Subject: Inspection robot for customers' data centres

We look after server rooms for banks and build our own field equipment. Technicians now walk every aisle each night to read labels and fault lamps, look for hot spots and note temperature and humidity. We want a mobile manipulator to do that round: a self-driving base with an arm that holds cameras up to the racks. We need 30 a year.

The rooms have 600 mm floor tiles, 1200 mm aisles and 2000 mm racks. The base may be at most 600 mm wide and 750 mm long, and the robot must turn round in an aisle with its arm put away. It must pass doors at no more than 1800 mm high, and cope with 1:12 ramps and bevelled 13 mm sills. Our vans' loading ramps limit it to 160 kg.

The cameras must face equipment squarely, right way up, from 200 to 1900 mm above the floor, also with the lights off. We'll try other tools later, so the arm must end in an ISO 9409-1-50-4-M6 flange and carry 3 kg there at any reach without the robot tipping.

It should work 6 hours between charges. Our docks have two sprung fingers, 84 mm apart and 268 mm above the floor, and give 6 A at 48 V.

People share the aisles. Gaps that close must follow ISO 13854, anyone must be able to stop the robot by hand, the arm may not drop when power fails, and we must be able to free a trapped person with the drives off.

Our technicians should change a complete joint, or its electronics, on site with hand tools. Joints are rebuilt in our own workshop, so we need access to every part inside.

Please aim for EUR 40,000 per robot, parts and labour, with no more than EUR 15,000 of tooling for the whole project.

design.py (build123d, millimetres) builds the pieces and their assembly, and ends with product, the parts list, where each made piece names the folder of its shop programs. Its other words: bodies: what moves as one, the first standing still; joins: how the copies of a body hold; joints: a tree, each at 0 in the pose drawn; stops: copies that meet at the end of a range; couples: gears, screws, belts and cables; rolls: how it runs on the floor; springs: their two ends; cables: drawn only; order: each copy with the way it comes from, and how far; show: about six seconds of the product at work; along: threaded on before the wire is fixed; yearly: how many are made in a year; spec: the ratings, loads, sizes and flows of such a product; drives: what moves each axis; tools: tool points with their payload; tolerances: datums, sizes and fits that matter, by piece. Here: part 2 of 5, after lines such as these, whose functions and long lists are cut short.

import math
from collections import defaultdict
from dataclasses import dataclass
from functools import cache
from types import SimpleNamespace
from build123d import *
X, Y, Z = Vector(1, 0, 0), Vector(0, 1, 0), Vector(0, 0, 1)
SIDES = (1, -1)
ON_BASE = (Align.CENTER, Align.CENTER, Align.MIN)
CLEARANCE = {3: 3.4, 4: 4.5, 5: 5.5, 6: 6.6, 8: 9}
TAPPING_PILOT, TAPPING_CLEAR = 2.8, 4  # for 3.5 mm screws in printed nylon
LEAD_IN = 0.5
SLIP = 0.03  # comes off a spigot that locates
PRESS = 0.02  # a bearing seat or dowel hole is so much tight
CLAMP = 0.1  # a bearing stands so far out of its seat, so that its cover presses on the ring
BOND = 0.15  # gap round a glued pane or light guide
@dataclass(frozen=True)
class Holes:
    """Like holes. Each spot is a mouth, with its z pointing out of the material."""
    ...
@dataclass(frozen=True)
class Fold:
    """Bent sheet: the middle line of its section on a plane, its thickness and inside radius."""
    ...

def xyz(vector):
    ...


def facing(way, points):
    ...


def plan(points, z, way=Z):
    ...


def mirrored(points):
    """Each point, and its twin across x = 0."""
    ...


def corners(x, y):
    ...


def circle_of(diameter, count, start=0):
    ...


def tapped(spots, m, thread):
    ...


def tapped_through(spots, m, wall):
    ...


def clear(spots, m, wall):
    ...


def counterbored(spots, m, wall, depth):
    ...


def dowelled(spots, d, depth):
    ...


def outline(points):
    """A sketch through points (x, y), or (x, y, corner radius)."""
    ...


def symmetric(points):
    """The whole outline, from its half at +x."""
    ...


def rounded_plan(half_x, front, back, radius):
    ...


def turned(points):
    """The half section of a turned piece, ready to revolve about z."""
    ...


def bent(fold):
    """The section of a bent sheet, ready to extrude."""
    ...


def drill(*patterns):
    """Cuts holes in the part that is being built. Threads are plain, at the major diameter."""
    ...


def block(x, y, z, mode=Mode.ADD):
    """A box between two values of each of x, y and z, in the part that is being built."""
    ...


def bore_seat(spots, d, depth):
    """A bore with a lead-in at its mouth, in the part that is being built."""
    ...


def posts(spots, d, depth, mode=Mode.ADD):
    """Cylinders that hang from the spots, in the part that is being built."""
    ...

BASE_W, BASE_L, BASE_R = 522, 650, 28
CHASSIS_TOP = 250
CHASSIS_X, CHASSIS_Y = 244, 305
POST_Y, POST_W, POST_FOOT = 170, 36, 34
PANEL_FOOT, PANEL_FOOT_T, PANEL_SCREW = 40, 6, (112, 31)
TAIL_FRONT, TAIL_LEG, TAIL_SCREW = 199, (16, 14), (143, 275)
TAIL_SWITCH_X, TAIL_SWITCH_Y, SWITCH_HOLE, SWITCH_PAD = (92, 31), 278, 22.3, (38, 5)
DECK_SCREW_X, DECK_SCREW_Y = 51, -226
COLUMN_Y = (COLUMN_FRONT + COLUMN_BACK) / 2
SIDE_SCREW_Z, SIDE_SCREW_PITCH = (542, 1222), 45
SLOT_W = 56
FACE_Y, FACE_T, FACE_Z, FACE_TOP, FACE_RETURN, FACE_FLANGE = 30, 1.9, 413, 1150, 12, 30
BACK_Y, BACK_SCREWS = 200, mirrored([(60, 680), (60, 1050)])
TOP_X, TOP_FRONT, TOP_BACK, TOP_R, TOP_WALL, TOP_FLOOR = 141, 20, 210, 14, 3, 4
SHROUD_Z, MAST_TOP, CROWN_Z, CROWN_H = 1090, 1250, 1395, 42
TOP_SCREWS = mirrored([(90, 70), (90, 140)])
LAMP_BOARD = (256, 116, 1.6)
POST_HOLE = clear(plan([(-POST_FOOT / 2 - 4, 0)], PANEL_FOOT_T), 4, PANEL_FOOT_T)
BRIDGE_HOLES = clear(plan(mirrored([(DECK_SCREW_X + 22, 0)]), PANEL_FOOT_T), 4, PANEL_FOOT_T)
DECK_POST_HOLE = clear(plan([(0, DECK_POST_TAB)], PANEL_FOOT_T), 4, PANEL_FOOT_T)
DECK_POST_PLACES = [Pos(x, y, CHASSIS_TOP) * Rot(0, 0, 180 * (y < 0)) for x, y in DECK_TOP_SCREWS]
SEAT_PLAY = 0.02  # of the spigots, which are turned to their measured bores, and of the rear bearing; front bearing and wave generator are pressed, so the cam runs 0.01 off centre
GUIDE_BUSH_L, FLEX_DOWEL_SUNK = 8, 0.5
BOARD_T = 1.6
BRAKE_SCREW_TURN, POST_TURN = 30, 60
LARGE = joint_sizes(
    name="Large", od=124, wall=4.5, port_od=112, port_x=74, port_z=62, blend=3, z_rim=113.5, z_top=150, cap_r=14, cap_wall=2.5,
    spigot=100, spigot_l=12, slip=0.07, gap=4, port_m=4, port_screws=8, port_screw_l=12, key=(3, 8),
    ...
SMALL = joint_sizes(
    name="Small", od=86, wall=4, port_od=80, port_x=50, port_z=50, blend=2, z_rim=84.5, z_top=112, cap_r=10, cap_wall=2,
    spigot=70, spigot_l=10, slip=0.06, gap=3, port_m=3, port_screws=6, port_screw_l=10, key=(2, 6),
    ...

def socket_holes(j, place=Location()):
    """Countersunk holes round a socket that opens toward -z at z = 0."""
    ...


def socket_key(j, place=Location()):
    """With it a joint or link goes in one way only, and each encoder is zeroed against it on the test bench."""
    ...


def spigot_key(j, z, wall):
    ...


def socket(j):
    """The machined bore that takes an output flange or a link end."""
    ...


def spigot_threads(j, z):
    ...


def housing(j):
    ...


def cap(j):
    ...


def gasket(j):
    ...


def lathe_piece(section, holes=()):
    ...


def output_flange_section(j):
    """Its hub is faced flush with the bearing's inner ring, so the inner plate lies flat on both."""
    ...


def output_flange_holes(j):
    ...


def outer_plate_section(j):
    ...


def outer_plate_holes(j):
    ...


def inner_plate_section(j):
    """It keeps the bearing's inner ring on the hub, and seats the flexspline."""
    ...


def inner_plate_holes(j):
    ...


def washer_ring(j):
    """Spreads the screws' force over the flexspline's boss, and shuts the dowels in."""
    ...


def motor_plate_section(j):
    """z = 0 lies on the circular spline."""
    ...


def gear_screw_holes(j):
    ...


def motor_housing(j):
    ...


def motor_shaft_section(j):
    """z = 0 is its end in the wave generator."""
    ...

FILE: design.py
def shaft_flats(j):
    """From and to along the shaft: under the wave generator, and under the brake's hub."""
    return [(0, j.gear_w), (j.z_brake - j.z_gear, j.z_shaft - j.z_gear)]


def motor_shaft(j):
    with BuildPart() as shaft:
        revolve(turned(motor_shaft_section(j)), Axis.Z)
        for span in shaft_flats(j):
            block((j.ball[0] / 2 - j.flat, j.ball[0]), (-j.ball[0], j.ball[0]), span, Mode.SUBTRACT)
    return shaft.part


def tube(od, wall, length):
    with BuildPart() as part:
        Cylinder(od / 2, length, align=ON_BASE)
        Hole(od / 2 - wall)
    return part.part


def cable_tube_section(j):
    """z = 0 is its end in the flange, on which its shoulder seats. The far end runs in a bush in the motor shaft, and carries the encoder ring on a step."""
    shoulder, journal, step, end = (z - j.z_dish for z in (j.z_cup + 3, j.z_shaft - GUIDE_BUSH_L - 2, j.z_rings - j.ring_t, j.z_rings))
    od, bore, seat = j.tube[0], j.tube[0] - 2 * j.tube[1], j.guide_bush[0] - SEAT_PLAY
    return [(seat, 0, 0.3), (seat, shoulder), (od, shoulder), (od, journal), (j.journal, journal), (j.journal, step, 0.1), (j.ring_seat, step), (j.ring_seat, end, 0.2), (bore, end), (bore, 0)]


def driver_board(j):
    with BuildPart() as board:
        Cylinder(j.board[0] / 2, BOARD_T, align=ON_BASE)
        Hole(j.board[1] / 2)
        with PolarLocations(j.brake_pcd / 2, 3, POST_TURN):
            Hole(1.6)
    return board.part


LINK_FLANGE, LINK_LAP, LINK_GLUE = 3, 22, 0.06
LINK_PIN, LINK_PIN_Z = (4, 8), 12  # through tube and lap: it clocks the two ends of a link to each other
LARGE.link, SMALL.link = (101.6, 3.175), (76.2, 3.175)  # the link tubes' diameter and wall
LARGE.link_seat, SMALL.link_seat = 96, 70.5  # bored in their ends
LARGE.link_pin, SMALL.link_pin = -X, X  # where the pin lies in a link end


def link_end_section(j):
    """z = 0 lies on the port's face; the tube is bonded on the end toward +z."""
    lap, bore = j.link_seat - LINK_GLUE, j.spigot - 14
    top = LINK_FLANGE + LINK_LAP
    return [(j.spigot - j.slip, -j.spigot_l, LEAD_IN), (j.spigot - j.slip, 0), (j.port_od, 0, 0.3), (j.port_od, LINK_FLANGE, 0.3), (lap, LINK_FLANGE), (lap, top, 1), (bore, top, LEAD_IN), (bore, -j.spigot_l, LEAD_IN)]


def link_end_holes(j):
    pin = facing(j.link_pin, [j.link_pin * (j.link_seat - LINK_GLUE) / 2 + Z * (LINK_FLANGE + LINK_PIN_Z)])
    return [spigot_threads(j, -j.spigot_l / 2), spigot_key(j, 0, LINK_FLANGE), dowelled(pin, LINK_PIN[0] - PRESS, 10)]


def make_large_housing():
    return housing(LARGE)


def make_large_cap():
    return cap(LARGE)


def make_large_gasket():
    return gasket(LARGE)


def make_large_output_flange():
    return lathe_piece(output_flange_section(LARGE), output_flange_holes(LARGE))


def make_large_outer_plate():
    return lathe_piece(outer_plate_section(LARGE), outer_plate_holes(LARGE))


def make_large_inner_plate():
    return lathe_piece(inner_plate_section(LARGE), inner_plate_holes(LARGE))


def make_large_washer_ring():
    return washer_ring(LARGE)


def make_large_motor_plate():
    return lathe_piece(motor_plate_section(LARGE), gear_screw_holes(LARGE))


def make_large_motor_housing():
    return motor_housing(LARGE)


def make_large_motor_shaft():
    return motor_shaft(LARGE)


def make_large_cable_tube():
    return lathe_piece(cable_tube_section(LARGE))


def make_large_driver_board():
    return driver_board(LARGE)


def make_large_link_end():
    return lathe_piece(link_end_section(LARGE), link_end_holes(LARGE))


def make_small_housing():
    return housing(SMALL)


def make_small_cap():
    return cap(SMALL)


def make_small_gasket():
    return gasket(SMALL)


def make_small_output_flange():
    return lathe_piece(output_flange_section(SMALL), output_flange_holes(SMALL))


def make_small_outer_plate():
    return lathe_piece(outer_plate_section(SMALL), outer_plate_holes(SMALL))


def make_small_inner_plate():
    return lathe_piece(inner_plate_section(SMALL), inner_plate_holes(SMALL))


def make_small_washer_ring():
    return washer_ring(SMALL)


def make_small_motor_plate():
    return lathe_piece(motor_plate_section(SMALL), gear_screw_holes(SMALL))


def make_small_motor_housing():
    return motor_housing(SMALL)


def make_small_motor_shaft():
    return motor_shaft(SMALL)


def make_small_cable_tube():
    return lathe_piece(cable_tube_section(SMALL))


def make_small_driver_board():
    return driver_board(SMALL)


def make_small_link_end():
    return lathe_piece(link_end_section(SMALL), link_end_holes(SMALL))


# ---------------------------------------------------------------- Arm: shelf, foot, links and tool flange
J1_Y, SHOULDER_Z = -74, 1203
UPPER_ARM, FOREARM = 440, 420
ARM_YAW, UPPER_LEAN, FORE_LEAN, HEAD_YAW = -32, 26, 23, -2
SHELF_TOP, SHELF_T, SHELF_R = 1106, 14, 100
FINGER_GAP = 25  # ISO 13854, between the shelf's back edge and the shroud that it passes
SHELF_BACK = TOP_FRONT - FINGER_GAP - J1_Y
VALANCE_FRONT, VALANCE_SLOPE, VALANCE_WALL = 12, 18, 4
FOOT_OD, FOOT_T, FOOT_PCD, FOOT_PILOT, FOOT_PILOT_H, FOOT_FLOOR = 150, 12, 130, 40, 5, 10
FOOT_H = SHOULDER_Z - LARGE.port_z - LARGE.gap - SHELF_TOP
FOOT_DOWEL = (FOOT_PCD / 2, 0)
NECK_SCREWS = corners(17, 45)
OUTLET_AT, OUTLET_W, OUTLET_ENDS, OUTLET_AXIS, CONDUIT_D = (-85, 54), 30, (-26, 20), 16, 20
CONDUIT_GRIP, CONDUIT_RIB = 7, (18.6, 1)  # so deep in a mouth, a rib of this bore and width snaps into the conduit's last groove
COUPLING_M = 16
ELBOW_OD, ELBOW_L, ELBOW_R, ELBOW_PORT_Z, ELBOW_PORT_X = 120, 124, 36, 64, 80
ELBOW_CROWN = 2  # its end rises to the middle, for draft
ELBOW_ROOT, ELBOW_CUFF = 104, 14  # the port flares to this diameter inside the body; length of its straight cuff
ELBOW_PORT = Plane((ELBOW_PORT_X, 0, ELBOW_PORT_Z), x_dir=Z, z_dir=-X)
UPPER_TUBE = UPPER_ARM - 2 * (LARGE.port_x + LINK_FLANGE)
FORE_TUBE = FOREARM - ELBOW_PORT_X - SMALL.port_x - 2 * LINK_FLANGE
UPPER_SLEEVE = (56.5, 77, 21)  # radius round the tube, offset and radius of the conduit's duct
FORE_SLEEVE = (44, 71, 18)
SLEEVE_WALL, SLEEVE_RIB, SLEEVE_GRIP, SLEEVE_SEAM = 2.5, 8, 2.8, (2.5, 3)
LARGE.sleeve_screw, SMALL.sleeve_screw = 55, -55  # degrees from the duct
TOOL_L = 41
TOOL_FACE, TOOL_PILOT, TOOL_PCD, TOOL_DOWEL = 63, 31.5, 50, 6  # ISO 9409-1-50-4-M6
TOOL_POSITION = 0.02  # zone of its pilot and dowel hole, and of the head's, so that any head goes on any arm

SHELF_RIM = [(SHELF_R, -SHELF_R, SHELF_R - 0.1), (SHELF_R, SHELF_BACK, 4)]
SHELF_OUTLINE = symmetric([*SHELF_RIM, (SLOT_W / 2 + 2, SHELF_BACK, 20), (14, FOOT_OD / 2, 20)])  # it follows the foot where the shroud is slotted
VALANCE_SCREWS = [(0, 10 - SHELF_R), *mirrored([(SHELF_R - 10, 20)])]
OUTLET_SCREWS = [(OUTLET_AT[0] + 14, OUTLET_AT[1] + side * 9) for side in SIDES]
SHELF_HOLES = SimpleNamespace(
    neck=counterbored(plan(NECK_SCREWS, SHELF_T), 8, SHELF_T, 8.5),
    foot=clear(plan(circle_of(FOOT_PCD, 4, 45), 0, -Z), 8, SHELF_T),
    dowel=dowelled(plan([FOOT_DOWEL], SHELF_T), 6 - PRESS, SHELF_T + 2),
    valance=tapped(plan(VALANCE_SCREWS, 0, -Z), 4, 8),
    coupling=tapped_through(plan([OUTLET_AT], 0, -Z), COUPLING_M, SHELF_T),
    outlet=Holes(plan(OUTLET_SCREWS, SHELF_T), TAPPING_CLEAR, SHELF_T + 0.5))


def make_shelf():
    with BuildPart() as shelf:
        extrude(outline(SHELF_OUTLINE), amount=SHELF_T, dir=Z)
        bore_seat(plan([(0, 0)], SHELF_T), FOOT_PILOT, SHELF_T)
        drill(*vars(SHELF_HOLES).values())
    return shelf.part


VALANCE_HOLES = clear(plan(VALANCE_SCREWS, -4, -Z), 4, 4)


def make_valance():
    """Hangs under the shelf's rim; it deepens toward the column."""
    r, deep = SHELF_R - VALANCE_WALL, VALANCE_FRONT + (SHELF_R + SHELF_BACK) * math.tan(math.radians(VALANCE_SLOPE))
    with BuildPart() as valance:
        extrude(outline(symmetric(SHELF_RIM)), amount=deep, dir=-Z)
        extrude(outline(symmetric([(r, -r, r - 0.1), (r, 2 * SHELF_BACK)])), amount=deep, dir=-Z, mode=Mode.SUBTRACT)
        split(bisect_by=Plane((0, -SHELF_R, -VALANCE_FRONT), z_dir=(0, math.sin(math.radians(VALANCE_SLOPE)), math.cos(math.radians(VALANCE_SLOPE)))))
        posts(plan(VALANCE_SCREWS, 0), 17, 4)
        drill(VALANCE_HOLES)
    return valance.part


def conduit_mouth(mouth, depth):
    """In the part that is being built: a bore with a rib, which the conduit snaps over."""
    rib, width = CONDUIT_RIB
    section = [(0, 0), (CONDUIT_D + 0.4, 0), (CONDUIT_D + 0.4, -CONDUIT_GRIP), (rib, -CONDUIT_GRIP - width), (CONDUIT_D + 0.4, -CONDUIT_GRIP - width), (CONDUIT_D + 0.4, -depth), (0, -depth)]
    revolve(mouth.location * turned(section), Axis(mouth.origin, mouth.z_dir), mode=Mode.SUBTRACT)


OUTLET_MOUTH = Plane((OUTLET_ENDS[0], 0, OUTLET_AXIS), z_dir=-X)


def make_conduit_outlet():
    """A hood over the camera cable's plug."""
    with BuildPart() as outlet:
        block(OUTLET_ENDS, (-OUTLET_W / 2, OUTLET_W / 2), (0, OUTLET_AXIS + OUTLET_W / 2))
        fillet(outlet.edges().filter_by(Axis.X).group_by(Axis.Z)[-1], OUTLET_W / 2 - 3)
        conduit_mouth(OUTLET_MOUTH, 9 - OUTLET_ENDS[0])
        posts(plan([(0, 0)], 0, -Z), COUPLING_M + 1, OUTLET_AXIS, Mode.SUBTRACT)
        posts(plan([(x - OUTLET_AT[0], y - OUTLET_AT[1]) for x, y in OUTLET_SCREWS], 0, -Z), TAPPING_PILOT, 14, Mode.SUBTRACT)
    return outlet.part


FOOT_SECTION = [(FOOT_PILOT - SLIP, -FOOT_PILOT_H, LEAD_IN), (FOOT_PILOT - SLIP, 0), (FOOT_OD, 0, LEAD_IN), (FOOT_OD, FOOT_T, 1), (LARGE.port_od, FOOT_T), (LARGE.port_od, FOOT_H, 0.3), (LARGE.spigot, FOOT_H, LEAD_IN),
                (LARGE.spigot, FOOT_H - LARGE.spigot_l - 0.5), (LARGE.spigot - 4, FOOT_H - LARGE.spigot_l - 0.5), (LARGE.spigot - 4, FOOT_FLOOR), (SWITCH_HOLE, FOOT_FLOOR, LEAD_IN), (SWITCH_HOLE, -FOOT_PILOT_H, LEAD_IN)]
FOOT_CONNECTOR = Plane((0, 0, -FOOT_PILOT_H), x_dir=X, z_dir=-Z).location
FOOT_SOCKET = Plane((0, 0, FOOT_H), x_dir=X, z_dir=-Z).location
FOOT_HOLES = [tapped_through(plan(circle_of(FOOT_PCD, 4, 45), FOOT_T), 8, FOOT_T), socket_holes(LARGE, FOOT_SOCKET), socket_key(LARGE, FOOT_SOCKET), dowelled(plan([FOOT_DOWEL], FOOT_T), 6, FOOT_T + 2)]


def make_arm_foot():
    return lathe_piece(FOOT_SECTION, FOOT_HOLES)


def elbow_body(wall, front, port_x):
    """The elbow's skin, or the room wall inside it, open from z = front and to x = port_x."""
    mouth, belly = LARGE.port_od / 2 - wall - 3.5 * bool(wall), ELBOW_OD / 2 - wall
    with BuildPart() as body:
        revolve(Plane.XZ * outline([(0, front), (mouth, front), (mouth, 14), (belly, 21), (belly, ELBOW_L - ELBOW_CROWN - wall, ELBOW_R - wall), (0, ELBOW_L - wall)]), Axis.Z)
        cuff, root = SMALL.spigot - 4 if wall else SMALL.port_od, ELBOW_ROOT - 2.6 * wall
        port = [(0, ELBOW_PORT_X - port_x), (cuff, ELBOW_PORT_X - port_x), (cuff, ELBOW_CUFF), (root, ELBOW_PORT_X - 20), (0, ELBOW_PORT_X - 20)]
        revolve(ELBOW_PORT.location * turned(port), Axis(ELBOW_PORT.origin, X))
    return body.part


ELBOW_HOLES = [socket_holes(LARGE), socket_key(LARGE), socket_holes(SMALL, ELBOW_PORT.location), socket_key(SMALL, ELBOW_PORT.location)]


def make_elbow():
    with BuildPart() as elbow:
        add(elbow_body(0, 0, ELBOW_PORT_X))
        add(elbow_body(LARGE.wall, 0, ELBOW_PORT_X), mode=Mode.SUBTRACT)
        revolve(turned(socket(LARGE)), Axis.Z, mode=Mode.SUBTRACT)
        revolve(ELBOW_PORT.location * turned(socket(SMALL)), Axis(ELBOW_PORT.origin, X), mode=Mode.SUBTRACT)
        drill(*ELBOW_HOLES)
    return elbow.part


def sleeve_screws(j, length, radius):
    """At the thirds of a link, beside the crease."""
    way = X.rotate(Axis.Z, j.sleeve_screw)
    return facing(way, [way * radius + Z * round(k * length / 3) for k in (1, 2)])


def link_threads(j, length):
    return tapped_through(sleeve_screws(j, length, j.link[0] / 2), 3, j.link[1])


def link_pins(j, length):
    return dowelled(facing(-Y, [(0, -j.link[0] / 2, z) for z in (LINK_PIN_Z, length - LINK_PIN_Z)]), LINK_PIN[0], j.link[1] + 2)


def link_tube(j, length):
    with BuildPart() as part:
        add(tube(*j.link, length))
        bore_seat(plan([(0, 0)], 0, -Z) + plan([(0, 0)], length), j.link_seat, LINK_LAP + 1)
        drill(link_threads(j, length), link_pins(j, length))
    return part.part


def make_upper_tube():
    return link_tube(LARGE, UPPER_TUBE)


def make_forearm_tube():
    return link_tube(SMALL, FORE_TUBE)


def pear(radius, offset, duct):
    """Round the tube at the origin and the conduit at +x."""
    along = (radius - duct) / offset
    across = math.sqrt(1 - along**2)
    with BuildSketch() as sketch:
        with BuildLine():
            big = ThreePointArc((radius * along, radius * across), (-radius, 0), (radius * along, -radius * across))
            small = ThreePointArc((offset + duct * along, -duct * across), (offset + duct, 0), (offset + duct * along, duct * across))
            Line(big @ 1, small @ 0)
            Line(small @ 1, big @ 0)
        make_face()
    return sketch.sketch


def sleeve_holes(j, length, sizes):
    mouth = sizes[0] + 3
    return counterbored(sleeve_screws(j, length, mouth), 3, mouth - j.link[0] / 2, mouth - j.link[0] / 2 - SLEEVE_GRIP)


def sleeve(j, length, sizes):
    radius, offset, duct = sizes
    along = (radius - duct) / offset
    holes = sleeve_holes(j, length, sizes)
    with BuildPart() as part:
        extrude(Pos(0, 0, 0.3) * pear(*sizes), amount=length - 0.6, dir=Z)
        chamfer([*part.edges().group_by(Axis.Z)[0], *part.edges().group_by(Axis.Z)[-1]], 1.5)
        extrude(Pos(0, 0, SLEEVE_RIB) * pear(radius - SLEEVE_WALL, offset, duct - SLEEVE_WALL), amount=length - 2 * SLEEVE_RIB, dir=Z, mode=Mode.SUBTRACT)
        posts(sleeve_screws(j, length, radius - 1), 13, radius - j.link[0] / 2 + 1)
        block((1 - radius, -radius - SLEEVE_SEAM[0]), (-SLEEVE_SEAM[1] / 2, SLEEVE_SEAM[1] / 2), (2, length - 2))
        with BuildSketch():
            Circle(j.link[0] / 2 + 0.2)
            with Locations((offset, 0)):
                Circle(CONDUIT_D / 2 + 0.3)
            with Locations(*[((radius + 1) * along, side * (radius + 1) * math.sqrt(1 - along**2)) for side in SIDES]):  # the crease along the duct
                Circle(2)
        extrude(amount=length, mode=Mode.SUBTRACT)
        posts([spot * Pos(0, 0, radius) for spot in link_pins(j, length).spots], LINK_PIN[0] + 1, radius, Mode.SUBTRACT)  # to drive the pins in
        drill(holes)
    return part.part


def make_upper_sleeve():
    return sleeve(LARGE, UPPER_TUBE, UPPER_SLEEVE)


def make_forearm_sleeve():
    return sleeve(SMALL, FORE_TUBE, FORE_SLEEVE)


TOOL_SECTION = [(SMALL.port_od, 0, 0.3), (SMALL.port_od, TOOL_L - 2, 3), (TOOL_FACE, TOOL_L - 2), (TOOL_FACE, TOOL_L, LEAD_IN), (TOOL_PILOT, TOOL_L, LEAD_IN), (TOOL_PILOT, TOOL_L - 12),
                (SMALL.spigot - 2, TOOL_L - 12), (SMALL.spigot - 2, SMALL.spigot_l + 0.5), (SMALL.spigot, SMALL.spigot_l + 0.5), (SMALL.spigot, 0, LEAD_IN)]
TOOL_HOLES = [socket_holes(SMALL), socket_key(SMALL), tapped_through(plan(circle_of(TOOL_PCD, 4, 45), TOOL_L), 6, 12), dowelled(plan([(TOOL_PCD / 2, 0)], TOOL_L), TOOL_DOWEL, 14)]


def make_tool_flange():
    return lathe_piece(TOOL_SECTION, TOOL_HOLES)


# ---------------------------------------------------------------- Sensor head: it hangs from z = 0 and looks along +x
HEAD_T, HEAD_L, HEAD_H, HEAD_R, HEAD_WALL = 100, 210, 148, 10, 3
HEAD_PLATE_T, HEAD_PILOT_H, HEAD_SPLIT = 6, 4, 38
HEAD_SCREWS = [(x, side * (HEAD_L / 2 - 9)) for x in (9 - HEAD_T / 2, HEAD_SPLIT - 12) for side in SIDES]
BEZEL_SCREWS = [(side * (HEAD_L / 2 - 8), z) for z in (-34, 10 - HEAD_H) for side in SIDES]
ARCH_W, ARCH_H, ARCH_STROKE, ARCH_Z, ARCH_T = 64, 94, 9, -143, 3
HEAD_DISH_Z, HEAD_DISH = -22, (28, 12, 1.2)  # the round recess over each arch: diameter, pad and depth
GLAND_AT, GLAND_D, GLAND_H, GLAND_SLANT = (20, -42), 48, 26, 35
HEAD_VENT = (-5, -108, 30, 42)  # y, z, width, height
EYE_Z, EYE_PITCH, EYE_D, PANE_D, PANE_T = -58, 62, 30, 36, 1.5
HEAD_LAMP_Z, HEAD_LAMP = -112, (140, 20, 63.4)  # length, height, depth
GROMMET_HOLE, GROMMET_GRIP = 12, 3
BRACKET_X, BRACKET_T = -17, 3.04
HUB_Z, HUB, HUB_SCREW, HUB_UPLINK = -94, (90, 18, 16), 36, 20  # the cameras' network hub
BRACKET_SCREWS = [(-2, side * 70) for side in SIDES] + [(20, side * 70) for side in SIDES]
HEAD_OUTLINE = symmetric([(HEAD_T / 2, -HEAD_L / 2, HEAD_R), (HEAD_T / 2, HEAD_L / 2, HEAD_R)])
HEAD_PLATE_HOLES = SimpleNamespace(
    flange=clear(plan(circle_of(TOOL_PCD, 4, 45), 0), 6, HEAD_PLATE_T),
    dowel=dowelled(plan([(TOOL_PCD / 2, 0)], 0), TOOL_DOWEL - PRESS, HEAD_PLATE_T + 2),
    cable=Holes(plan([(0, 0)], HEAD_PILOT_H), GROMMET_HOLE, HEAD_PILOT_H + HEAD_PLATE_T + 0.5, head=(20, HEAD_PILOT_H + HEAD_PLATE_T - GROMMET_GRIP)),
    shell=Holes(plan(HEAD_SCREWS, 0), TAPPING_CLEAR, HEAD_PLATE_T + 0.5),
    bracket=tapped_through(plan(BRACKET_SCREWS, 0), 4, HEAD_PLATE_T))


def make_head_plate():
    with BuildPart() as plate:
        extrude(outline(HEAD_OUTLINE), amount=HEAD_PLATE_T, dir=-Z)
        revolve(turned([(0, 0), (TOOL_PILOT - SLIP, 0), (TOOL_PILOT - SLIP, HEAD_PILOT_H, LEAD_IN), (0, HEAD_PILOT_H)]), Axis.Z)
        drill(*vars(HEAD_PLATE_HOLES).values())
    return plate.part


def head_box():
    with BuildPart() as box:
        extrude(Pos(0, 0, -HEAD_PLATE_T) * outline(HEAD_OUTLINE), amount=HEAD_H - HEAD_PLATE_T, dir=-Z)
        fillet(box.edges().group_by(Axis.Z)[0], 4)
        room = rounded_plan(HEAD_T / 2 - HEAD_WALL, HEAD_WALL - HEAD_L / 2, HEAD_L / 2 - HEAD_WALL, HEAD_R - HEAD_WALL)
        extrude(room, amount=HEAD_H - HEAD_WALL, dir=-Z, mode=Mode.SUBTRACT)
    return box.part


def arch(grow=0):
    outer, inner = ARCH_W / 2 + grow, ARCH_W / 2 - ARCH_STROKE - grow
    return outline([(outer, -grow), (outer, ARCH_H + grow, outer - 0.1), (-outer, ARCH_H + grow, outer - 0.1), (-outer, -grow), (-inner, -grow),
                    (-inner, ARCH_H - ARCH_STROKE - grow, inner - 0.1), (inner, ARCH_H - ARCH_STROKE - grow, inner - 0.1), (inner, -grow)])


ARCH_PLACES = [Plane((0, side * (HEAD_L / 2 - 1), ARCH_Z), x_dir=-side * X, z_dir=side * Y).location for side in SIDES]
GLAND = Plane((-HEAD_T / 2 - GLAND_H, *GLAND_AT), z_dir=-X).location
GLAND_MOUTH = Plane((-HEAD_T / 2 - GLAND_H / 2, *GLAND_AT), z_dir=(0, math.cos(math.radians(GLAND_SLANT)), math.sin(math.radians(GLAND_SLANT)))).offset(GLAND_D / 2)


def make_head_shell():
    with BuildPart() as shell:
        add(head_box())
        split(bisect_by=Plane.YZ.offset(HEAD_SPLIT), keep=Keep.BOTTOM)
        lid_spots, bezel_spots = plan(HEAD_SCREWS, -HEAD_PLATE_T), facing(X, [(HEAD_SPLIT, y, z) for y, z in BEZEL_SCREWS])
        posts(lid_spots, 13, 16)
        posts(bezel_spots, 11, 14)
        posts(lid_spots + bezel_spots, TAPPING_PILOT, 12, Mode.SUBTRACT)
        posts([GLAND], GLAND_D, GLAND_H + 1)
        fillet(shell.edges().group_by(Axis.X)[0], 6)
        posts([GLAND * Pos(0, 0, -2.5)], GLAND_D - 16, GLAND_H + HEAD_WALL, Mode.SUBTRACT)
        conduit_mouth(GLAND_MOUTH, GLAND_D / 2)
        with BuildSketch(Plane.YZ.offset(-HEAD_T / 2)):
            with Locations(HEAD_VENT[:2]):
                with GridLocations(HEAD_VENT[2] / 4, 0, 5, 1):
                    SlotOverall(HEAD_VENT[3], 4.5, rotation=90)
        extrude(amount=HEAD_WALL, mode=Mode.SUBTRACT)
        for place in ARCH_PLACES:
            extrude(place * arch(BOND), amount=ARCH_T, dir=Plane(place).z_dir, mode=Mode.SUBTRACT)
        with BuildSketch(*[Plane((0, side * HEAD_L / 2, HEAD_DISH_Z), z_dir=side * Y) for side in SIDES]):
            Circle(HEAD_DISH[0] / 2)
            Circle(HEAD_DISH[1] / 2, mode=Mode.SUBTRACT)
        extrude(amount=-HEAD_DISH[2], mode=Mode.SUBTRACT)
    return shell.part


EYES = [k * EYE_PITCH for k in (-1, 0, 1)]
BEZEL_HOLES = Holes(facing(X, [(HEAD_T / 2, y, z) for y, z in BEZEL_SCREWS]), TAPPING_CLEAR, HEAD_T / 2 - HEAD_SPLIT, head=(7.5, 6))


def make_head_bezel():
    with BuildPart() as bezel:
        add(head_box())
        split(bisect_by=Plane.YZ.offset(HEAD_SPLIT))
        posts([spot * Pos(0, 0, -2) for spot in BEZEL_HOLES.spots], 11, HEAD_T / 2 - HEAD_SPLIT - 2)
        eyes = facing(X, [(HEAD_T / 2, y, EYE_Z) for y in EYES])
        posts(eyes, PANE_D + 2 * BOND, PANE_T, Mode.SUBTRACT)
        posts(eyes, EYE_D, HEAD_WALL, Mode.SUBTRACT)
        with BuildSketch(Plane.YZ.offset(HEAD_T / 2)):
            with Locations((0, HEAD_LAMP_Z)):
                RectangleRounded(HEAD_LAMP[0] - 6, HEAD_LAMP[1] - 6, 4)
        extrude(amount=-HEAD_WALL, mode=Mode.SUBTRACT)
        drill(BEZEL_HOLES)
    return bezel.part


def make_head_arch():
    with BuildPart() as part:
        extrude(arch(), amount=ARCH_T, dir=Z)
    return part.part


BRACKET_FOLD = Fold(Plane.XZ, [(BRACKET_X - BRACKET_T / 2, HEAD_LAMP_Z - 14), (BRACKET_X - BRACKET_T / 2, -HEAD_PLATE_T - BRACKET_T / 2), (30, -HEAD_PLATE_T - BRACKET_T / 2)], BRACKET_T, 3.2)
BRACKET_HALF, CAMERA_SCREW, LAMP_SCREW = 84, 14, 50
BRACKET_HOLES = SimpleNamespace(
    plate=clear(plan(BRACKET_SCREWS, -HEAD_PLATE_T - BRACKET_T, -Z), 4, BRACKET_T),
    units=clear(facing(-X, [(BRACKET_X - BRACKET_T, y + side * CAMERA_SCREW, EYE_Z) for y in EYES for side in SIDES] + [(BRACKET_X - BRACKET_T, side * LAMP_SCREW, HEAD_LAMP_Z) for side in SIDES]), 3, BRACKET_T),
    hub=clear(facing(X, [(BRACKET_X, side * HUB_SCREW, HUB_Z) for side in SIDES]), 3, BRACKET_T),
    cables=Holes(facing(-X, [(BRACKET_X - BRACKET_T, y, z) for y, z in [*((y, EYE_Z) for y in EYES), (0, HEAD_LAMP_Z)]]), 14, BRACKET_T + 0.5))


def make_camera_bracket():
    with BuildPart() as bracket:
        extrude(bent(BRACKET_FOLD), amount=BRACKET_HALF, both=True)
        block((-HEAD_T, HEAD_T), (-34, 34), (0, -30), Mode.SUBTRACT)  # clears the flange's screws
        drill(*vars(BRACKET_HOLES).values())
    return bracket.part


# ---------------------------------------------------------------- Base: chassis and wheels
PLATE, PLATE_BEND = 4.76, 6
WEB_X, WEB_Z, WEB_HALF, WEB_REACH, FLOOR_Z = 103, 26, 295, 87, 30
FLOOR_T = 12.7  # its weight, low between the castors, steadies the stretched arm
FLOOR_TOP = FLOOR_Z + FLOOR_T
WEB_H = CHASSIS_TOP - PLATE - WEB_Z
CABLE_WINDOW, WEB_WINDOW_Z, BAY_WINDOW_Y, BATTERY_WINDOW_Y = (120, 32), 165, -66, 287
BOLT_X, FOOT_BOLT_Y, DECK_BOLT_Y, COLUMN_DOWEL_Y = 140, (-25, 25, 165), (-250, -165, 250), 95
WHEEL_D, WHEEL_W, WHEEL_X = 150, 40, 212
AXLE_Z = WHEEL_D / 2
SWING_X, SWING_T, SWING_L, STOP_Y, SPRING_Y = 154, 20, 115, 62, 118
SWING_HALF, SWING_RING, SWING_END = 22, 48, 251
STOP_D, STOP_SLOT, STOP_L, STOP_SPIGOT = 14, 17, 66, 10
SWING_RANGE = 7  # each wheel rises and drops 14; the foot of a 1:12 ramp asks 10, and a sill under the wheel itself 13
BUSH = (20, 26, 11, 32, 2)  # bore, outside, length, flange diameter and thickness
DRIVE_PILOT, DRIVE_PCD, WHEEL_PCD = 62, 76, 36
# Long, soft springs keep the wheels gripping at their lowest, and leave most of the weight on the castors, which steady the arm when it is
# stretched out to the side. It moves slowly out there, and is folded in before the robot drives.
SPRING_OD, SPRING_WIRE, SPRING_FITTED, SPRING_FREE, SPRING_COILS = 40, 2.5, 85, 168, 9
SEAT_D, SEAT_T, SEAT_PEG = SPRING_OD + 2, 5, 10
SPRING_Z = AXLE_Z + SWING_HALF + SEAT_T
CASTOR_AT, CASTOR_H, CASTOR_BOLTS = (184, 239), 100, corners(25.75, 30.75)  # as far out as they can swivel inside the skirt
CASTOR_BRACKET_W, CASTOR_BRACKET_H, CASTOR_BRACKET_END = 112, 48, 45
BATTERY, BATTERY_FLANGE, BATTERY_SOCKET_H = (196, 245, 170), (290, 28, 3), 8
BATTERY_SCREW_X, BATTERY_SCREW_Z = (120, 137), 130
SCREW_Y, MOTOR_Y, MOTOR_SQUARE = 96, 6, 60
POWER_BOARD, POWER_BOARD_Y, POWER_BOARD_LIFT = (180, 90), -135, 8
POWER_BOARD_SCREWS = corners(POWER_BOARD[0] / 2 - 5, POWER_BOARD[1] / 2 - 5) + [(-50, 0), (-3, 0)]  # the last two are among the fuses
POWER_PLUGS = {"24 V": (-66, 34), "12 V": (-42, 34), "relay": (-12, 34), "battery": (56, 34), "arm": (-66, -34), "chopper": (-42, -34), "lift": (-18, -34), "wheels": (6, -34), "contactor": (56, -34)}
LAMP_PLUGS = {"data": (-96, -44), "supply": (-70, -44), "climate": (-40, -44), "fan": (70, -44)}
EAR, EAR_T = 6, 2


def boxed(size, x, y, turn=0, z=CHASSIS_TOP, like=None):
    """A bought unit of this width, length and height, with an ear for two screws at each end."""
    place = Pos(x, y, z) * Rot(0, 0, turn)
    ears = corners(size[0] / 2 - 7, size[1] / 2 + EAR)
    return SimpleNamespace(size=size, place=place, like=like, ears=ears, screws=[tuple((place * Pos(*ear)).position)[:2] for ear in ears])


UNITS = {
    "Arm controller": boxed((70, 190, 60), -197, -25),
    "Wheel driver": boxed((70, 96, 35), 197, -86),
    "Lift driver": boxed((70, 84, 35), 197, 29),
    "Safety relay": boxed((60, 84, 60), -190, -248),
    "Contactor": boxed((50, 60, 55), 197, -222, 90),
    "Second contactor": boxed((50, 60, 55), 197, -276, 90, like="Contactor"),
    "Brake chopper": boxed((60, 66, 40), -195, 245),
    "Converter 24 V": boxed((60, 96, 30), -66, 236, 90),
    "Converter 12 V": boxed((60, 96, 30), 66, 236, 90),
    "Radio": boxed((60, 66, 25), 195, 245),
    "Laser scanner": boxed((72, 60, 42), 0, -272, 90),
    "Computer": boxed((170, 190, 65), 0, -180, z=FLOOR_TOP)}

FLOOR_HOLES = tapped(plan(UNITS["Computer"].screws, FLOOR_T), 4, 7)


def make_floor_plate():
    with BuildPart() as floor:
        with BuildSketch():
            Rectangle(2 * WEB_X, 2 * WEB_HALF)
            with Locations((0, -15)):  # lets cooling air in
                with GridLocations(30, 0, 5, 1):
                    SlotOverall(70, 14, rotation=90, mode=Mode.SUBTRACT)
        extrude(amount=FLOOR_T)
        drill(FLOOR_HOLES)
    return floor.part


WEB_FOLD = Fold(Plane.XZ, [(PLATE / 2, 0), (PLATE / 2, WEB_H - PLATE / 2), (WEB_REACH, WEB_H - PLATE / 2)], PLATE, PLATE_BEND)
SPRING_X = SWING_X + SWING_T / 2
WEB_HOLES = SimpleNamespace(
    pivots=clear(facing(X, [(PLATE, side * SWING_L, AXLE_Z - WEB_Z) for side in SIDES]), 8, PLATE),
    springs=clear(plan([(SPRING_X - WEB_X, side * SPRING_Y) for side in SIDES], WEB_H), 6, PLATE),
    stops=Holes(facing(X, [(PLATE, side * STOP_Y, AXLE_Z - WEB_Z) for side in SIDES]), STOP_SPIGOT + 0.2, PLATE + 0.5),
    bolts=clear(plan([(BOLT_X - WEB_X, y) for y in FOOT_BOLT_Y + DECK_BOLT_Y], WEB_H), 8, PLATE))


def make_web():
    with BuildPart() as web:
        extrude(bent(WEB_FOLD), amount=WEB_HALF, both=True)
        with BuildSketch(Plane.YZ):
            with Locations((0, WEB_WINDOW_Z - WEB_Z)):
                SlotOverall(*CABLE_WINDOW)
        extrude(amount=PLATE, mode=Mode.SUBTRACT)
        drill(*vars(WEB_HOLES).values())
    return web.part


CASTOR_LEG = CASTOR_BRACKET_W / 2 - PLATE / 2
CASTOR_FOLD = Fold(Plane.YZ, [(-CASTOR_LEG, CASTOR_BRACKET_H), (-CASTOR_LEG, PLATE / 2), (CASTOR_LEG, PLATE / 2), (CASTOR_LEG, CASTOR_BRACKET_H)], PLATE, PLATE_BEND)
CASTOR_HOLES = clear(plan(CASTOR_BOLTS, PLATE), 8, PLATE)
CASTOR_THREADS = tapped_through([spot for side in SIDES for spot in facing(side * Y, [(x - CASTOR_AT[0], side * CASTOR_BRACKET_W / 2, BATTERY_SCREW_Z - CASTOR_H) for x in BATTERY_SCREW_X])], 4, PLATE)


def make_castor_bracket():
    """All four are alike; the battery's flange screws to the rear pair, a drop sensor to each of the front pair."""
    root = CASTOR_AT[0] - WEB_X - PLATE
    with BuildPart() as bracket:
        extrude(Pos(-root, 0, 0) * bent(CASTOR_FOLD), amount=root + CASTOR_BRACKET_END, dir=X)
        chamfer(bracket.edges().filter_by(Axis.Y).group_by(Axis.Z)[-1].group_by(Axis.X)[-1], 15)
        drill(CASTOR_HOLES, CASTOR_THREADS)
    return bracket.part


POST_PLACES = [Rot(0, 0, turn) * Pos(CHASSIS_X, side * POST_Y, CHASSIS_TOP) for turn in (0, 180) for side in SIDES]
CHASSIS_HOLES = SimpleNamespace(
    bolts=clear(plan(mirrored([(BOLT_X, y) for y in DECK_BOLT_Y]), PLATE), 8, PLATE),
    column=clear(plan(mirrored([(BOLT_X, y) for y in FOOT_BOLT_Y]), PLATE), 8, PLATE),
    springs=Holes(plan(mirrored([(SPRING_X, SPRING_Y)]), PLATE), 14, PLATE + 0.5),
    dowels=dowelled(plan(mirrored([(BOLT_X, COLUMN_DOWEL_Y)]), PLATE), 8 - PRESS, PLATE + 2),
    covers=tapped_through(plan(corners(CHASSIS_X + POST_HOLE.spots[0].position.X, POST_Y) + corners(PANEL_SCREW[0], BASE_L / 2 - PANEL_SCREW[1])
                               + [(spot.position.X, DECK_SCREW_Y) for spot in BRIDGE_HOLES.spots] + mirrored([TAIL_SCREW])
                               + [xyz((place * DECK_POST_HOLE.spots[0]).position)[:2] for place in DECK_POST_PLACES], PLATE), 4, PLATE),
    units=tapped_through(plan([screw for name, unit in UNITS.items() if name != "Computer" for screw in unit.screws], PLATE), 4, PLATE),
    board=tapped_through(plan([(x, y + POWER_BOARD_Y) for x, y in POWER_BOARD_SCREWS], PLATE), 3, PLATE))


def make_chassis_plate():
    with BuildPart() as plate:
        with BuildSketch():
            RectangleRounded(2 * CHASSIS_X, 2 * CHASSIS_Y + 10, 14)
            with Locations((0, MOTOR_Y)):
                RectangleRounded(MOTOR_SQUARE + 16, MOTOR_SQUARE + 16, 6, mode=Mode.SUBTRACT)
            with Locations((0, BAY_WINDOW_Y), (0, BATTERY_WINDOW_Y)):
                SlotOverall(*CABLE_WINDOW, mode=Mode.SUBTRACT)
        extrude(amount=PLATE)
        drill(*vars(CHASSIS_HOLES).values())
    return plate.part


SWING_OUTLINE = [(x, side * y, r) for side in SIDES for x, y, r in [
    (SWING_END, SWING_HALF, 6), (SWING_L + 92, SWING_HALF, 10), (SWING_L + 78, 35, 15), (SWING_L + 24, SWING_RING, 36), (SWING_L - 28, SWING_RING, 36), (SWING_L - 62, SWING_HALF, 20),
    (-SWING_HALF, SWING_HALF, SWING_HALF - 1)][::side]]
SWING_BORES = [((0, 0), BUSH[1] - 2 * PRESS), ((SWING_L, 0), DRIVE_PILOT)]
SWING_HOLES = SimpleNamespace(
    drive=clear(plan([(x + SWING_L, y) for x, y in circle_of(DRIVE_PCD, 6)], SWING_T), 5, SWING_T),
    seats=tapped([spot for side in SIDES for spot in facing(side * Y, [(SWING_L + SPRING_Y, side * SWING_HALF, SWING_T / 2)])], 6, 13))


def stop_slot():
    """An arc about the pivot; the stop pin meets its ends."""
    radius = SWING_L + STOP_Y
    half = SWING_RANGE - math.degrees((STOP_SLOT - STOP_D) / 2 / radius)
    with BuildSketch() as slot:
        with BuildLine(mode=Mode.PRIVATE) as path:
            CenterArc((0, 0), radius, -half, 2 * half)
        SlotArc(path.wire(), STOP_SLOT)
    return slot.sketch


def make_swing_arm():
    with BuildPart() as arm:
        extrude(outline(SWING_OUTLINE), amount=SWING_T, dir=Z)
        extrude(stop_slot(), amount=SWING_T, dir=Z, mode=Mode.SUBTRACT)
        for centre, d in SWING_BORES:
            bore_seat(plan([centre], SWING_T) + plan([centre], 0, -Z), d, SWING_T / 2)
        drill(*vars(SWING_HOLES).values())
    return arm.part


SWING_GAP = SWING_X - WEB_X - PLATE
PIVOT_SHOULDER, PIVOT_L = SWING_GAP - BUSH[4] - 0.1, SWING_GAP + SWING_T + BUSH[4] + 0.1

PIVOT_SECTION = [(36, 0, LEAD_IN), (36, PIVOT_SHOULDER, LEAD_IN), (BUSH[0] - 0.04, PIVOT_SHOULDER), (BUSH[0] - 0.04, PIVOT_L, LEAD_IN), (0, PIVOT_L), (0, 0)]
PIVOT_HOLES = [tapped(plan([(0, 0)], 0, -Z), 8, 18), tapped(plan([(0, 0)], PIVOT_L), 8, 16)]
STOP_SECTION = [(0, -4), (STOP_SPIGOT, -4, LEAD_IN), (STOP_SPIGOT, 0), (STOP_D, 0), (STOP_D, STOP_L, 1), (0, STOP_L)]
PEG_D = SPRING_OD - 2 * SPRING_WIRE - 1
SEAT_SECTION = [(SEAT_D, 0, LEAD_IN), (SEAT_D, SEAT_T, LEAD_IN), (PEG_D, SEAT_T), (PEG_D, SEAT_T + SEAT_PEG, 1), (CLEARANCE[6], SEAT_T + SEAT_PEG), (CLEARANCE[6], 0)]
SPRING_POST_L = CHASSIS_TOP - 2 * PLATE - SPRING_Z - SPRING_FITTED
SPRING_POST_SECTION = [(SEAT_D, 0, LEAD_IN), (SEAT_D, SPRING_POST_L, LEAD_IN), (PEG_D, SPRING_POST_L), (PEG_D, SPRING_POST_L + SEAT_PEG, 1), (0, SPRING_POST_L + SEAT_PEG), (0, 0)]
SPRING_POST_HOLES = [tapped(plan([(0, 0)], 0, -Z), 6, 14)]


def make_pivot():
    return lathe_piece(PIVOT_SECTION, PIVOT_HOLES)


def make_swing_stop():
    return lathe_piece(STOP_SECTION)


def make_spring_seat():
    return lathe_piece(SEAT_SECTION)


def make_spring_post():
    return lathe_piece(SPRING_POST_SECTION, SPRING_POST_HOLES)


def make_wheel_spring():
    return tube(SPRING_OD, SPRING_WIRE, SPRING_FITTED)


def make_power_board():
    with BuildPart() as board:
        Box(*POWER_BOARD, BOARD_T, align=ON_BASE)
        with Locations(*POWER_BOARD_SCREWS):
            Hole(1.6)
    return board.part


def make_lamp_board():
    with BuildPart() as board:
        Box(*LAMP_BOARD, align=ON_BASE)
    return board.part


# ---------------------------------------------------------------- Column: lift
LIFT_UP, LIFT_DOWN, LIFT_LEAD = 56, 544, 10
COLUMN_FOOT_T, COLUMN_FOOT = 16, (152, -45, 190)
MAST_T, MAST_PLATE = 12, (102, 50, 190)
SPINE_Z, SPINE_TOP = CHASSIS_TOP + COLUMN_FOOT_T, MAST_TOP - MAST_T
SPINE_X, SPINE_FACE, SPINE_BACK, SPINE_WALL, SPINE_FLAT = 88, 98, 180, 5, 13
CHANNEL_X, CHANNEL_Y = 48, 126
SPINE_STOCK, SHOULDER_H, SEAT_RUN_OUT = 1, 3, 4  # left on the extrusion for milling; the rails' shoulders; the milled faces run on so far
SPINE_BOLTS = mirrored([(SPINE_X - 10, SPINE_FACE + SPINE_FLAT / 2), (SPINE_X - 7, SPINE_BACK - 7), (CHANNEL_X + 10, SPINE_FACE + SPINE_FLAT / 2)])
RAIL_X, RAIL_Z, RAIL_L, RAIL_W, RAIL_PITCH, RAIL_H = 68, 397, 840, 20, 60, 30
RAIL_SCREW_Z = [RAIL_PITCH / 2 + k * RAIL_PITCH for k in range(RAIL_L // RAIL_PITCH)]
BLOCK_Z, BLOCK_SCREWS = (985, 1125), corners(16, 18)
CARRIAGE_X, CARRIAGE_Z, CARRIAGE_H, CARRIAGE_T = 94, 960, 197, 16
CARRIAGE_BACK = SPINE_FACE - RAIL_H
CARRIAGE_FRONT = CARRIAGE_BACK - CARRIAGE_T
GROOVE_X, GROOVE_DEPTH = 31, 5
BAFFLE_W, BAFFLE_T, BAFFLE_Y, BAFFLE_SCREW_X = 58, 3.04, 67, 10
NUT_Z, NUT_BRACKET, NUT_D, NUT_PCD = 1030, (44, 122, 40), 36, 47  # half width, back and height of the bracket
NUT_SCREWS = [point for k, point in enumerate(circle_of(NUT_PCD, 8)) if k % 4 != 2]
NUT_BOLTS = mirrored([(37.5, 8), (37.5, 32)])
THRUST_Z, THRUST_H, THRUST_X, THRUST_SCREW_X, THRUST_PCD, THRUST_COVER_T = 309, 23, 46, 37, 46, 3.04
THRUST_BALL, THRUST_RACE = (15, 32, 9), 20.4
THRUST_SEAT = 2 * THRUST_BALL[2] - CLAMP
SCREW_Z = THRUST_Z + THRUST_H + CLAMP  # the ball screw's shoulder
LIFT_BRAKE_D, LIFT_BRAKE_H, LIFT_BRAKE_PCD = 56, 28, 46  # on the ball screw itself, so that the arm doesn't hang on the belt
PULLEY_Z, MOTOR_PCD, MOTOR_PILOT, MOTOR_PLATE_SCREWS = 272, 70, 50, corners(46, 24)
BUFFER_AT, BUFFER_D, BUFFER_H, BUFFER_STUD = (44, 58), 20, 25, 12
SILL_TOP, SILL_T, SILL_X, SILL_LOW, SILL_NOTCH = CARRIAGE_Z - LIFT_DOWN - BUFFER_H, PLATE, 102, 345, 60
SILL_SCREWS = mirrored([(58, 358), (80, 358)])
FLAG_Z, FLAG_H, FLAG_Y, FLAG_T, FLAG_LIFT, FLAG_SCREW = 1055, 40, (55, 108), 1.9, 6, 10
SENSOR_Y, SENSOR_T = 110, 10
SENSOR_Z = (FLAG_Z - FLAG_H / 2 - LIFT_DOWN, FLAG_Z + FLAG_H / 2 + LIFT_UP)  # the flag, 2 over their faces, trips them as the carriage meets the buffers
CLIP_BORE, CLIP_RISE, CLIP_REACH, CLIP_GRIP = 10, 6.2, 13, 2.6
CHAIN_CLIP_Y, CHAIN_CLIP_Z, TOP_CLIP_X, TOP_CLIP_Z, CARRIAGE_CLIP = 145, (480, 690), 40, (480, 810, 1140), (-52, 1043)
CHAIN_FIXED, CHAIN_MOVING = (-SPINE_X, 160, 790), (-CARRIAGE_X, 80, 1075)
CHAIN_SCREWS = [(-20, side * 10) for side in SIDES]
NECK_W, NECK_Z, NECK_FRONT, NECK_KNEE, NECK_NOSE, NECK_CHIN = 54, 970, 8, 30, (-135, 26), (-100, 50)
NECK_H = SHELF_TOP - SHELF_T - NECK_Z
NECK_BOLT_Z = (14, 44, 106)
NECK_BOLTS, NECK_DOWEL_Z = mirrored([(17, z) for z in NECK_BOLT_Z]), NECK_BOLT_Z[::2]
NECK_WAY_Z, NECK_WAY_D, NECK_SLOT_Y = 72, 24, -8
NECK_COVER, NECK_COVER_SCREW = (48, 28, 1.52), 18

COLUMN_FOOT_OUTLINE = symmetric([(COLUMN_FOOT[0], COLUMN_FOOT[1], 10), (COLUMN_FOOT[0], COLUMN_FOOT[2], 10)])
MOTOR_WINDOW = symmetric([(MOTOR_SQUARE / 2 + 4, MOTOR_Y + side * (MOTOR_SQUARE / 2 + 4), 8.5) for side in (-1, 1)])
COLUMN_FOOT_HOLES = SimpleNamespace(
    bolts=clear(plan(mirrored([(BOLT_X, y) for y in FOOT_BOLT_Y]), COLUMN_FOOT_T), 8, COLUMN_FOOT_T),
    dowels=dowelled(plan(mirrored([(BOLT_X, COLUMN_DOWEL_Y)]), COLUMN_FOOT_T), 8, COLUMN_FOOT_T + 2),
    motor=tapped_through(plan([(x, y + MOTOR_Y) for x, y in MOTOR_PLATE_SCREWS], COLUMN_FOOT_T), 5, COLUMN_FOOT_T),
    spine=counterbored(plan(SPINE_BOLTS, 0, -Z), 8, COLUMN_FOOT_T, 8.5))


def make_column_foot():
    with BuildPart() as foot:
        extrude(outline(COLUMN_FOOT_OUTLINE), amount=COLUMN_FOOT_T, dir=Z)
        extrude(outline(MOTOR_WINDOW), amount=COLUMN_FOOT_T, dir=Z, mode=Mode.SUBTRACT)
        drill(*vars(COLUMN_FOOT_HOLES).values())
    return foot.part


SHOULDER_X, SPINE_L = RAIL_X - RAIL_W / 2, SPINE_TOP - SPINE_Z
SPINE_SECTION = symmetric([(CHANNEL_X, CHANNEL_Y - SPINE_STOCK), (CHANNEL_X, SPINE_FACE - SHOULDER_H, 1), (SHOULDER_X + SPINE_STOCK, SPINE_FACE - SHOULDER_H),
                           (SHOULDER_X + SPINE_STOCK, SPINE_FACE - SPINE_STOCK), (SPINE_X, SPINE_FACE - SPINE_STOCK, 1), (SPINE_X, SPINE_BACK, 2)])  # as extruded
SILL_SEAT_L, THRUST_SEAT_L = RAIL_Z - SEAT_RUN_OUT - SPINE_Z, THRUST_Z + THRUST_H + 3 * SEAT_RUN_OUT - SPINE_Z
SPINE_VOID = symmetric([(THRUST_SCREW_X - 12, CHANNEL_Y + SPINE_WALL, 3), (THRUST_SCREW_X - 8, CHANNEL_Y + SPINE_FLAT, 3), (CHANNEL_X + SPINE_WALL, CHANNEL_Y + SPINE_FLAT, 8),
                        (CHANNEL_X + SPINE_WALL, SPINE_FACE + SPINE_FLAT, 3), (SPINE_X - SPINE_WALL, SPINE_FACE + SPINE_FLAT, 3),
                        (SPINE_X - SPINE_WALL, SPINE_BACK - 14, 2), (SPINE_X - 14, SPINE_BACK - 14, 5), (SPINE_X - 14, SPINE_BACK - SPINE_WALL, 2)])
SPINE_CLIPS = [*(Plane((-SPINE_X, CHAIN_CLIP_Y, z), x_dir=-Y, z_dir=-X).location for z in CHAIN_CLIP_Z), *(Plane((side * TOP_CLIP_X, SPINE_BACK, z), x_dir=-side * X, z_dir=Y).location for side in SIDES for z in TOP_CLIP_Z)]
SPINE_HOLES = SimpleNamespace(
    foot=tapped(plan(SPINE_BOLTS, 0, -Z), 8, 20),
    top=tapped(plan(SPINE_BOLTS[2:], SPINE_L), 8, 19),
    rails=tapped_through(facing(-Y, mirrored([(RAIL_X, SPINE_FACE, RAIL_Z + z - SPINE_Z) for z in RAIL_SCREW_Z])), 5, SPINE_FLAT),
    sill=tapped_through(facing(-Y, [(x, SPINE_FACE, z - SPINE_Z) for x, z in SILL_SCREWS]), 5, SPINE_FLAT),
    thrust=tapped_through(facing(-Y, mirrored([(THRUST_SCREW_X, CHANNEL_Y, THRUST_Z + THRUST_H / 2 - SPINE_Z)])), 8, SPINE_FLAT),
    sides=tapped_through([spot for side in SIDES for spot in facing(side * X, [(side * SPINE_X, COLUMN_Y + k * SIDE_SCREW_PITCH, z - SPINE_Z) for k in (0, 1) for z in SIDE_SCREW_Z])], 5, 7),
    back=tapped_through(facing(Y, [(x, SPINE_BACK, z - SPINE_Z) for x, z in BACK_SCREWS]), 5, SPINE_WALL),
    sensors=tapped_through(facing(X, [(SPINE_X, SENSOR_Y + 10, z + side * 5 - SPINE_Z) for z in SENSOR_Z for side in SIDES]), 3, SPINE_WALL),
    clips=tapped_through([Pos(0, 0, -SPINE_Z) * clip * Pos(CLIP_REACH, 0) for clip in SPINE_CLIPS], 4, SPINE_WALL),
    chain=tapped_through(facing(-X, [(-SPINE_X, CHAIN_FIXED[1] + y, CHAIN_FIXED[2] + z - SPINE_Z) for y, z in CHAIN_SCREWS]), 4, SPINE_WALL))


def thrust_seat():
    return Plane.XZ.offset(-CHANNEL_Y) * rounded_plan(CHANNEL_X - 1, -20, THRUST_SEAT_L, 10)


def make_spine():
    """Both rails' seats and shoulders, the thrust block's seat and the two ends are milled in one clamping."""
    with BuildPart() as spine:
        extrude(outline(SPINE_SECTION), amount=SPINE_L, dir=Z)
        extrude(outline(SPINE_VOID), amount=SPINE_L, dir=Z, mode=Mode.SUBTRACT)
        for side in SIDES:
            block((side * SHOULDER_X, side * SPINE_X), (SPINE_FACE - SHOULDER_H, SPINE_FACE), (0, SPINE_L), Mode.SUBTRACT)
        block((-SPINE_X, SPINE_X), (SPINE_FACE - SHOULDER_H, SPINE_FACE), (0, SILL_SEAT_L), Mode.SUBTRACT)
        extrude(thrust_seat(), amount=SPINE_STOCK, dir=-Y, mode=Mode.SUBTRACT)
        drill(*vars(SPINE_HOLES).values())
    return spine.part


MAST_OUTLINE = symmetric([(GROOVE_X + 3, BAFFLE_Y, 4.5), (GROOVE_X + 3, MAST_PLATE[1], 1), (MAST_PLATE[0], MAST_PLATE[1], 8), (MAST_PLATE[0], MAST_PLATE[2], 8)])
MAST_LIP = 28
MAST_HOLES = SimpleNamespace(
    spine=counterbored(plan(SPINE_BOLTS[2:], MAST_T), 8, MAST_T, 8.2),
    top=tapped_through(plan(TOP_SCREWS, MAST_T), 5, MAST_T),
    buffers=tapped_through(plan(mirrored([BUFFER_AT]), 0, -Z), 6, MAST_T),
    brake=tapped_through(plan([(x, y + SCREW_Y) for x, y in circle_of(LIFT_BRAKE_PCD, 3, 90)], MAST_T), 4, MAST_T),
    baffle=tapped(facing(-Y, mirrored([(BAFFLE_SCREW_X, BAFFLE_Y, MAST_T / 2)])), 4, 9))


def make_mast_plate():
    with BuildPart() as plate:
        extrude(outline(MAST_OUTLINE), amount=MAST_T, dir=Z)
        bore_seat(plan([(0, SCREW_Y)], 0, -Z), THRUST_BALL[1] - PRESS, THRUST_BALL[2] + 1)  # the ball screw's floating bearing
        posts(plan([(0, SCREW_Y)], MAST_T), MAST_LIP, MAST_T, Mode.SUBTRACT)
        drill(*vars(MAST_HOLES).values())
    return plate.part


THRUST_OUTLINE = symmetric([(THRUST_X, BAFFLE_Y - SCREW_Y, 2), (THRUST_X, CHANNEL_Y - SCREW_Y, 2)])
THRUST_HOLES = SimpleNamespace(
    cover=tapped(plan(circle_of(THRUST_PCD, 4, 45), THRUST_H), 4, 9),
    spine=clear(facing(-Y, mirrored([(THRUST_SCREW_X, BAFFLE_Y - SCREW_Y, THRUST_H / 2)])), 8, CHANNEL_Y - BAFFLE_Y),
    baffle=tapped(facing(-Y, mirrored([(BAFFLE_SCREW_X, BAFFLE_Y - SCREW_Y, THRUST_H / 2)])), 4, 9))


def make_thrust_block():
    with BuildPart() as part:
        extrude(outline(THRUST_OUTLINE), amount=THRUST_H, dir=Z)
        bore_seat(plan([(0, 0)], THRUST_H), THRUST_BALL[1], THRUST_SEAT)
        posts(plan([(0, 0)], THRUST_H), MAST_LIP, THRUST_H, Mode.SUBTRACT)
        drill(*vars(THRUST_HOLES).values())
    return part.part


THRUST_COVER_HOLES = clear(plan(circle_of(THRUST_PCD, 4, 45), THRUST_COVER_T), 4, THRUST_COVER_T)


def make_thrust_cover():
    with BuildPart() as cover:
        with BuildSketch():
            RectangleRounded(48, 48, 7)
            Circle(MAST_LIP / 2, mode=Mode.SUBTRACT)
        extrude(amount=THRUST_COVER_T)
        drill(THRUST_COVER_HOLES)
    return cover.part


SERVO_PLATE_HOLES = clear(plan(circle_of(MOTOR_PCD, 4, 45), PLATE), 5, PLATE)


def make_servo_plate():
    with BuildPart() as plate:
        with BuildSketch():
            RectangleRounded(112, 76, 6)
            Circle(MOTOR_PILOT / 2 + 0.15, mode=Mode.SUBTRACT)
            with Locations(*MOTOR_PLATE_SCREWS):  # slots to tension the belt
                SlotOverall(11.5, CLEARANCE[5], rotation=90, mode=Mode.SUBTRACT)
        extrude(amount=PLATE)
        drill(SERVO_PLATE_HOLES)
    return plate.part


SILL_FOLD = Fold(Plane.YZ, [(SPINE_FACE - SILL_T / 2, SILL_LOW - SILL_TOP), (SPINE_FACE - SILL_T / 2, -SILL_T / 2), (FACE_Y + SILL_T / 2, -SILL_T / 2), (FACE_Y + SILL_T / 2, FACE_Z - 1 - SILL_TOP)], SILL_T, PLATE_BEND)
SILL_HOLES = SimpleNamespace(
    spine=clear(facing(-Y, [(x, SPINE_FACE - SILL_T, z - SILL_TOP) for x, z in SILL_SCREWS]), 5, SILL_T),
    buffers=clear(plan(mirrored([BUFFER_AT]), 0), 6, SILL_T))


def make_sill():
    with BuildPart() as sill:
        extrude(bent(SILL_FOLD), amount=SILL_X, both=True)
        block((-GROOVE_X - 2, GROOVE_X + 2), (BUFFER_AT[1], SPINE_FACE), (SILL_LOW - SILL_TOP, 0), Mode.SUBTRACT)  # for baffle and ball screw
        block((-SILL_NOTCH, SILL_NOTCH), (FACE_Y, FACE_Y + 12), (-SILL_T, FACE_Z), Mode.SUBTRACT)
        drill(*vars(SILL_HOLES).values())
    return sill.part


BAFFLE_L = MAST_TOP - THRUST_Z - 1
BAFFLE_HOLES = clear(plan(mirrored([(BAFFLE_SCREW_X, z - THRUST_Z) for z in (THRUST_Z + THRUST_H / 2, MAST_TOP - MAST_T / 2)]), BAFFLE_T), 4, BAFFLE_T)


def make_baffle():
    """The black strip that shows through the column's slot; it is stiff enough to keep a hand off the ball screw."""
    with BuildPart() as baffle:
        extrude(rounded_plan(BAFFLE_W / 2, 0, BAFFLE_L, 2), amount=BAFFLE_T, dir=Z)
        drill(BAFFLE_HOLES)
    return baffle.part


GUARD_Z, GUARD_FRONT, GUARD_TOP, GUARD_T = 304, -24, 330, 1.52
GUARD_Y = BAFFLE_Y - BAFFLE_T - GUARD_T / 2
GUARD_FOLD = Fold(Plane.YZ, [(GUARD_Y, GUARD_TOP - GUARD_Z), (GUARD_Y, 0), (GUARD_FRONT, 0)], GUARD_T, 2)
GUARD_HOLES = clear(facing(-Y, mirrored([(BAFFLE_SCREW_X, GUARD_Y - GUARD_T / 2, THRUST_Z + THRUST_H / 2 - GUARD_Z)])), 4, GUARD_T)


def make_belt_guard():
    """A roof over belt and motor pulley, under the column's slot."""
    with BuildPart() as guard:
        extrude(bent(GUARD_FOLD), amount=BAFFLE_W / 2, both=True)
        drill(GUARD_HOLES)
    return guard.part


FLAG_SCREWS = [(CARRIAGE_BACK - CARRIAGE_T / 2, side * FLAG_SCREW) for side in SIDES]


def make_limit_flag():
    with BuildPart() as flag:
        with BuildSketch():
            with Locations((sum(FLAG_Y) / 2, 0)):
                RectangleRounded(FLAG_Y[1] - FLAG_Y[0], FLAG_H, 2)
            with Locations(*FLAG_SCREWS):  # slots to set it
                SlotCenterToCenter(4, CLEARANCE[3], rotation=90, mode=Mode.SUBTRACT)
        extrude(amount=FLAG_T)
    return flag.part


CARRIAGE_OUTLINE = symmetric([(CARRIAGE_X, 0, 5), (CARRIAGE_X, CARRIAGE_H, 5)])
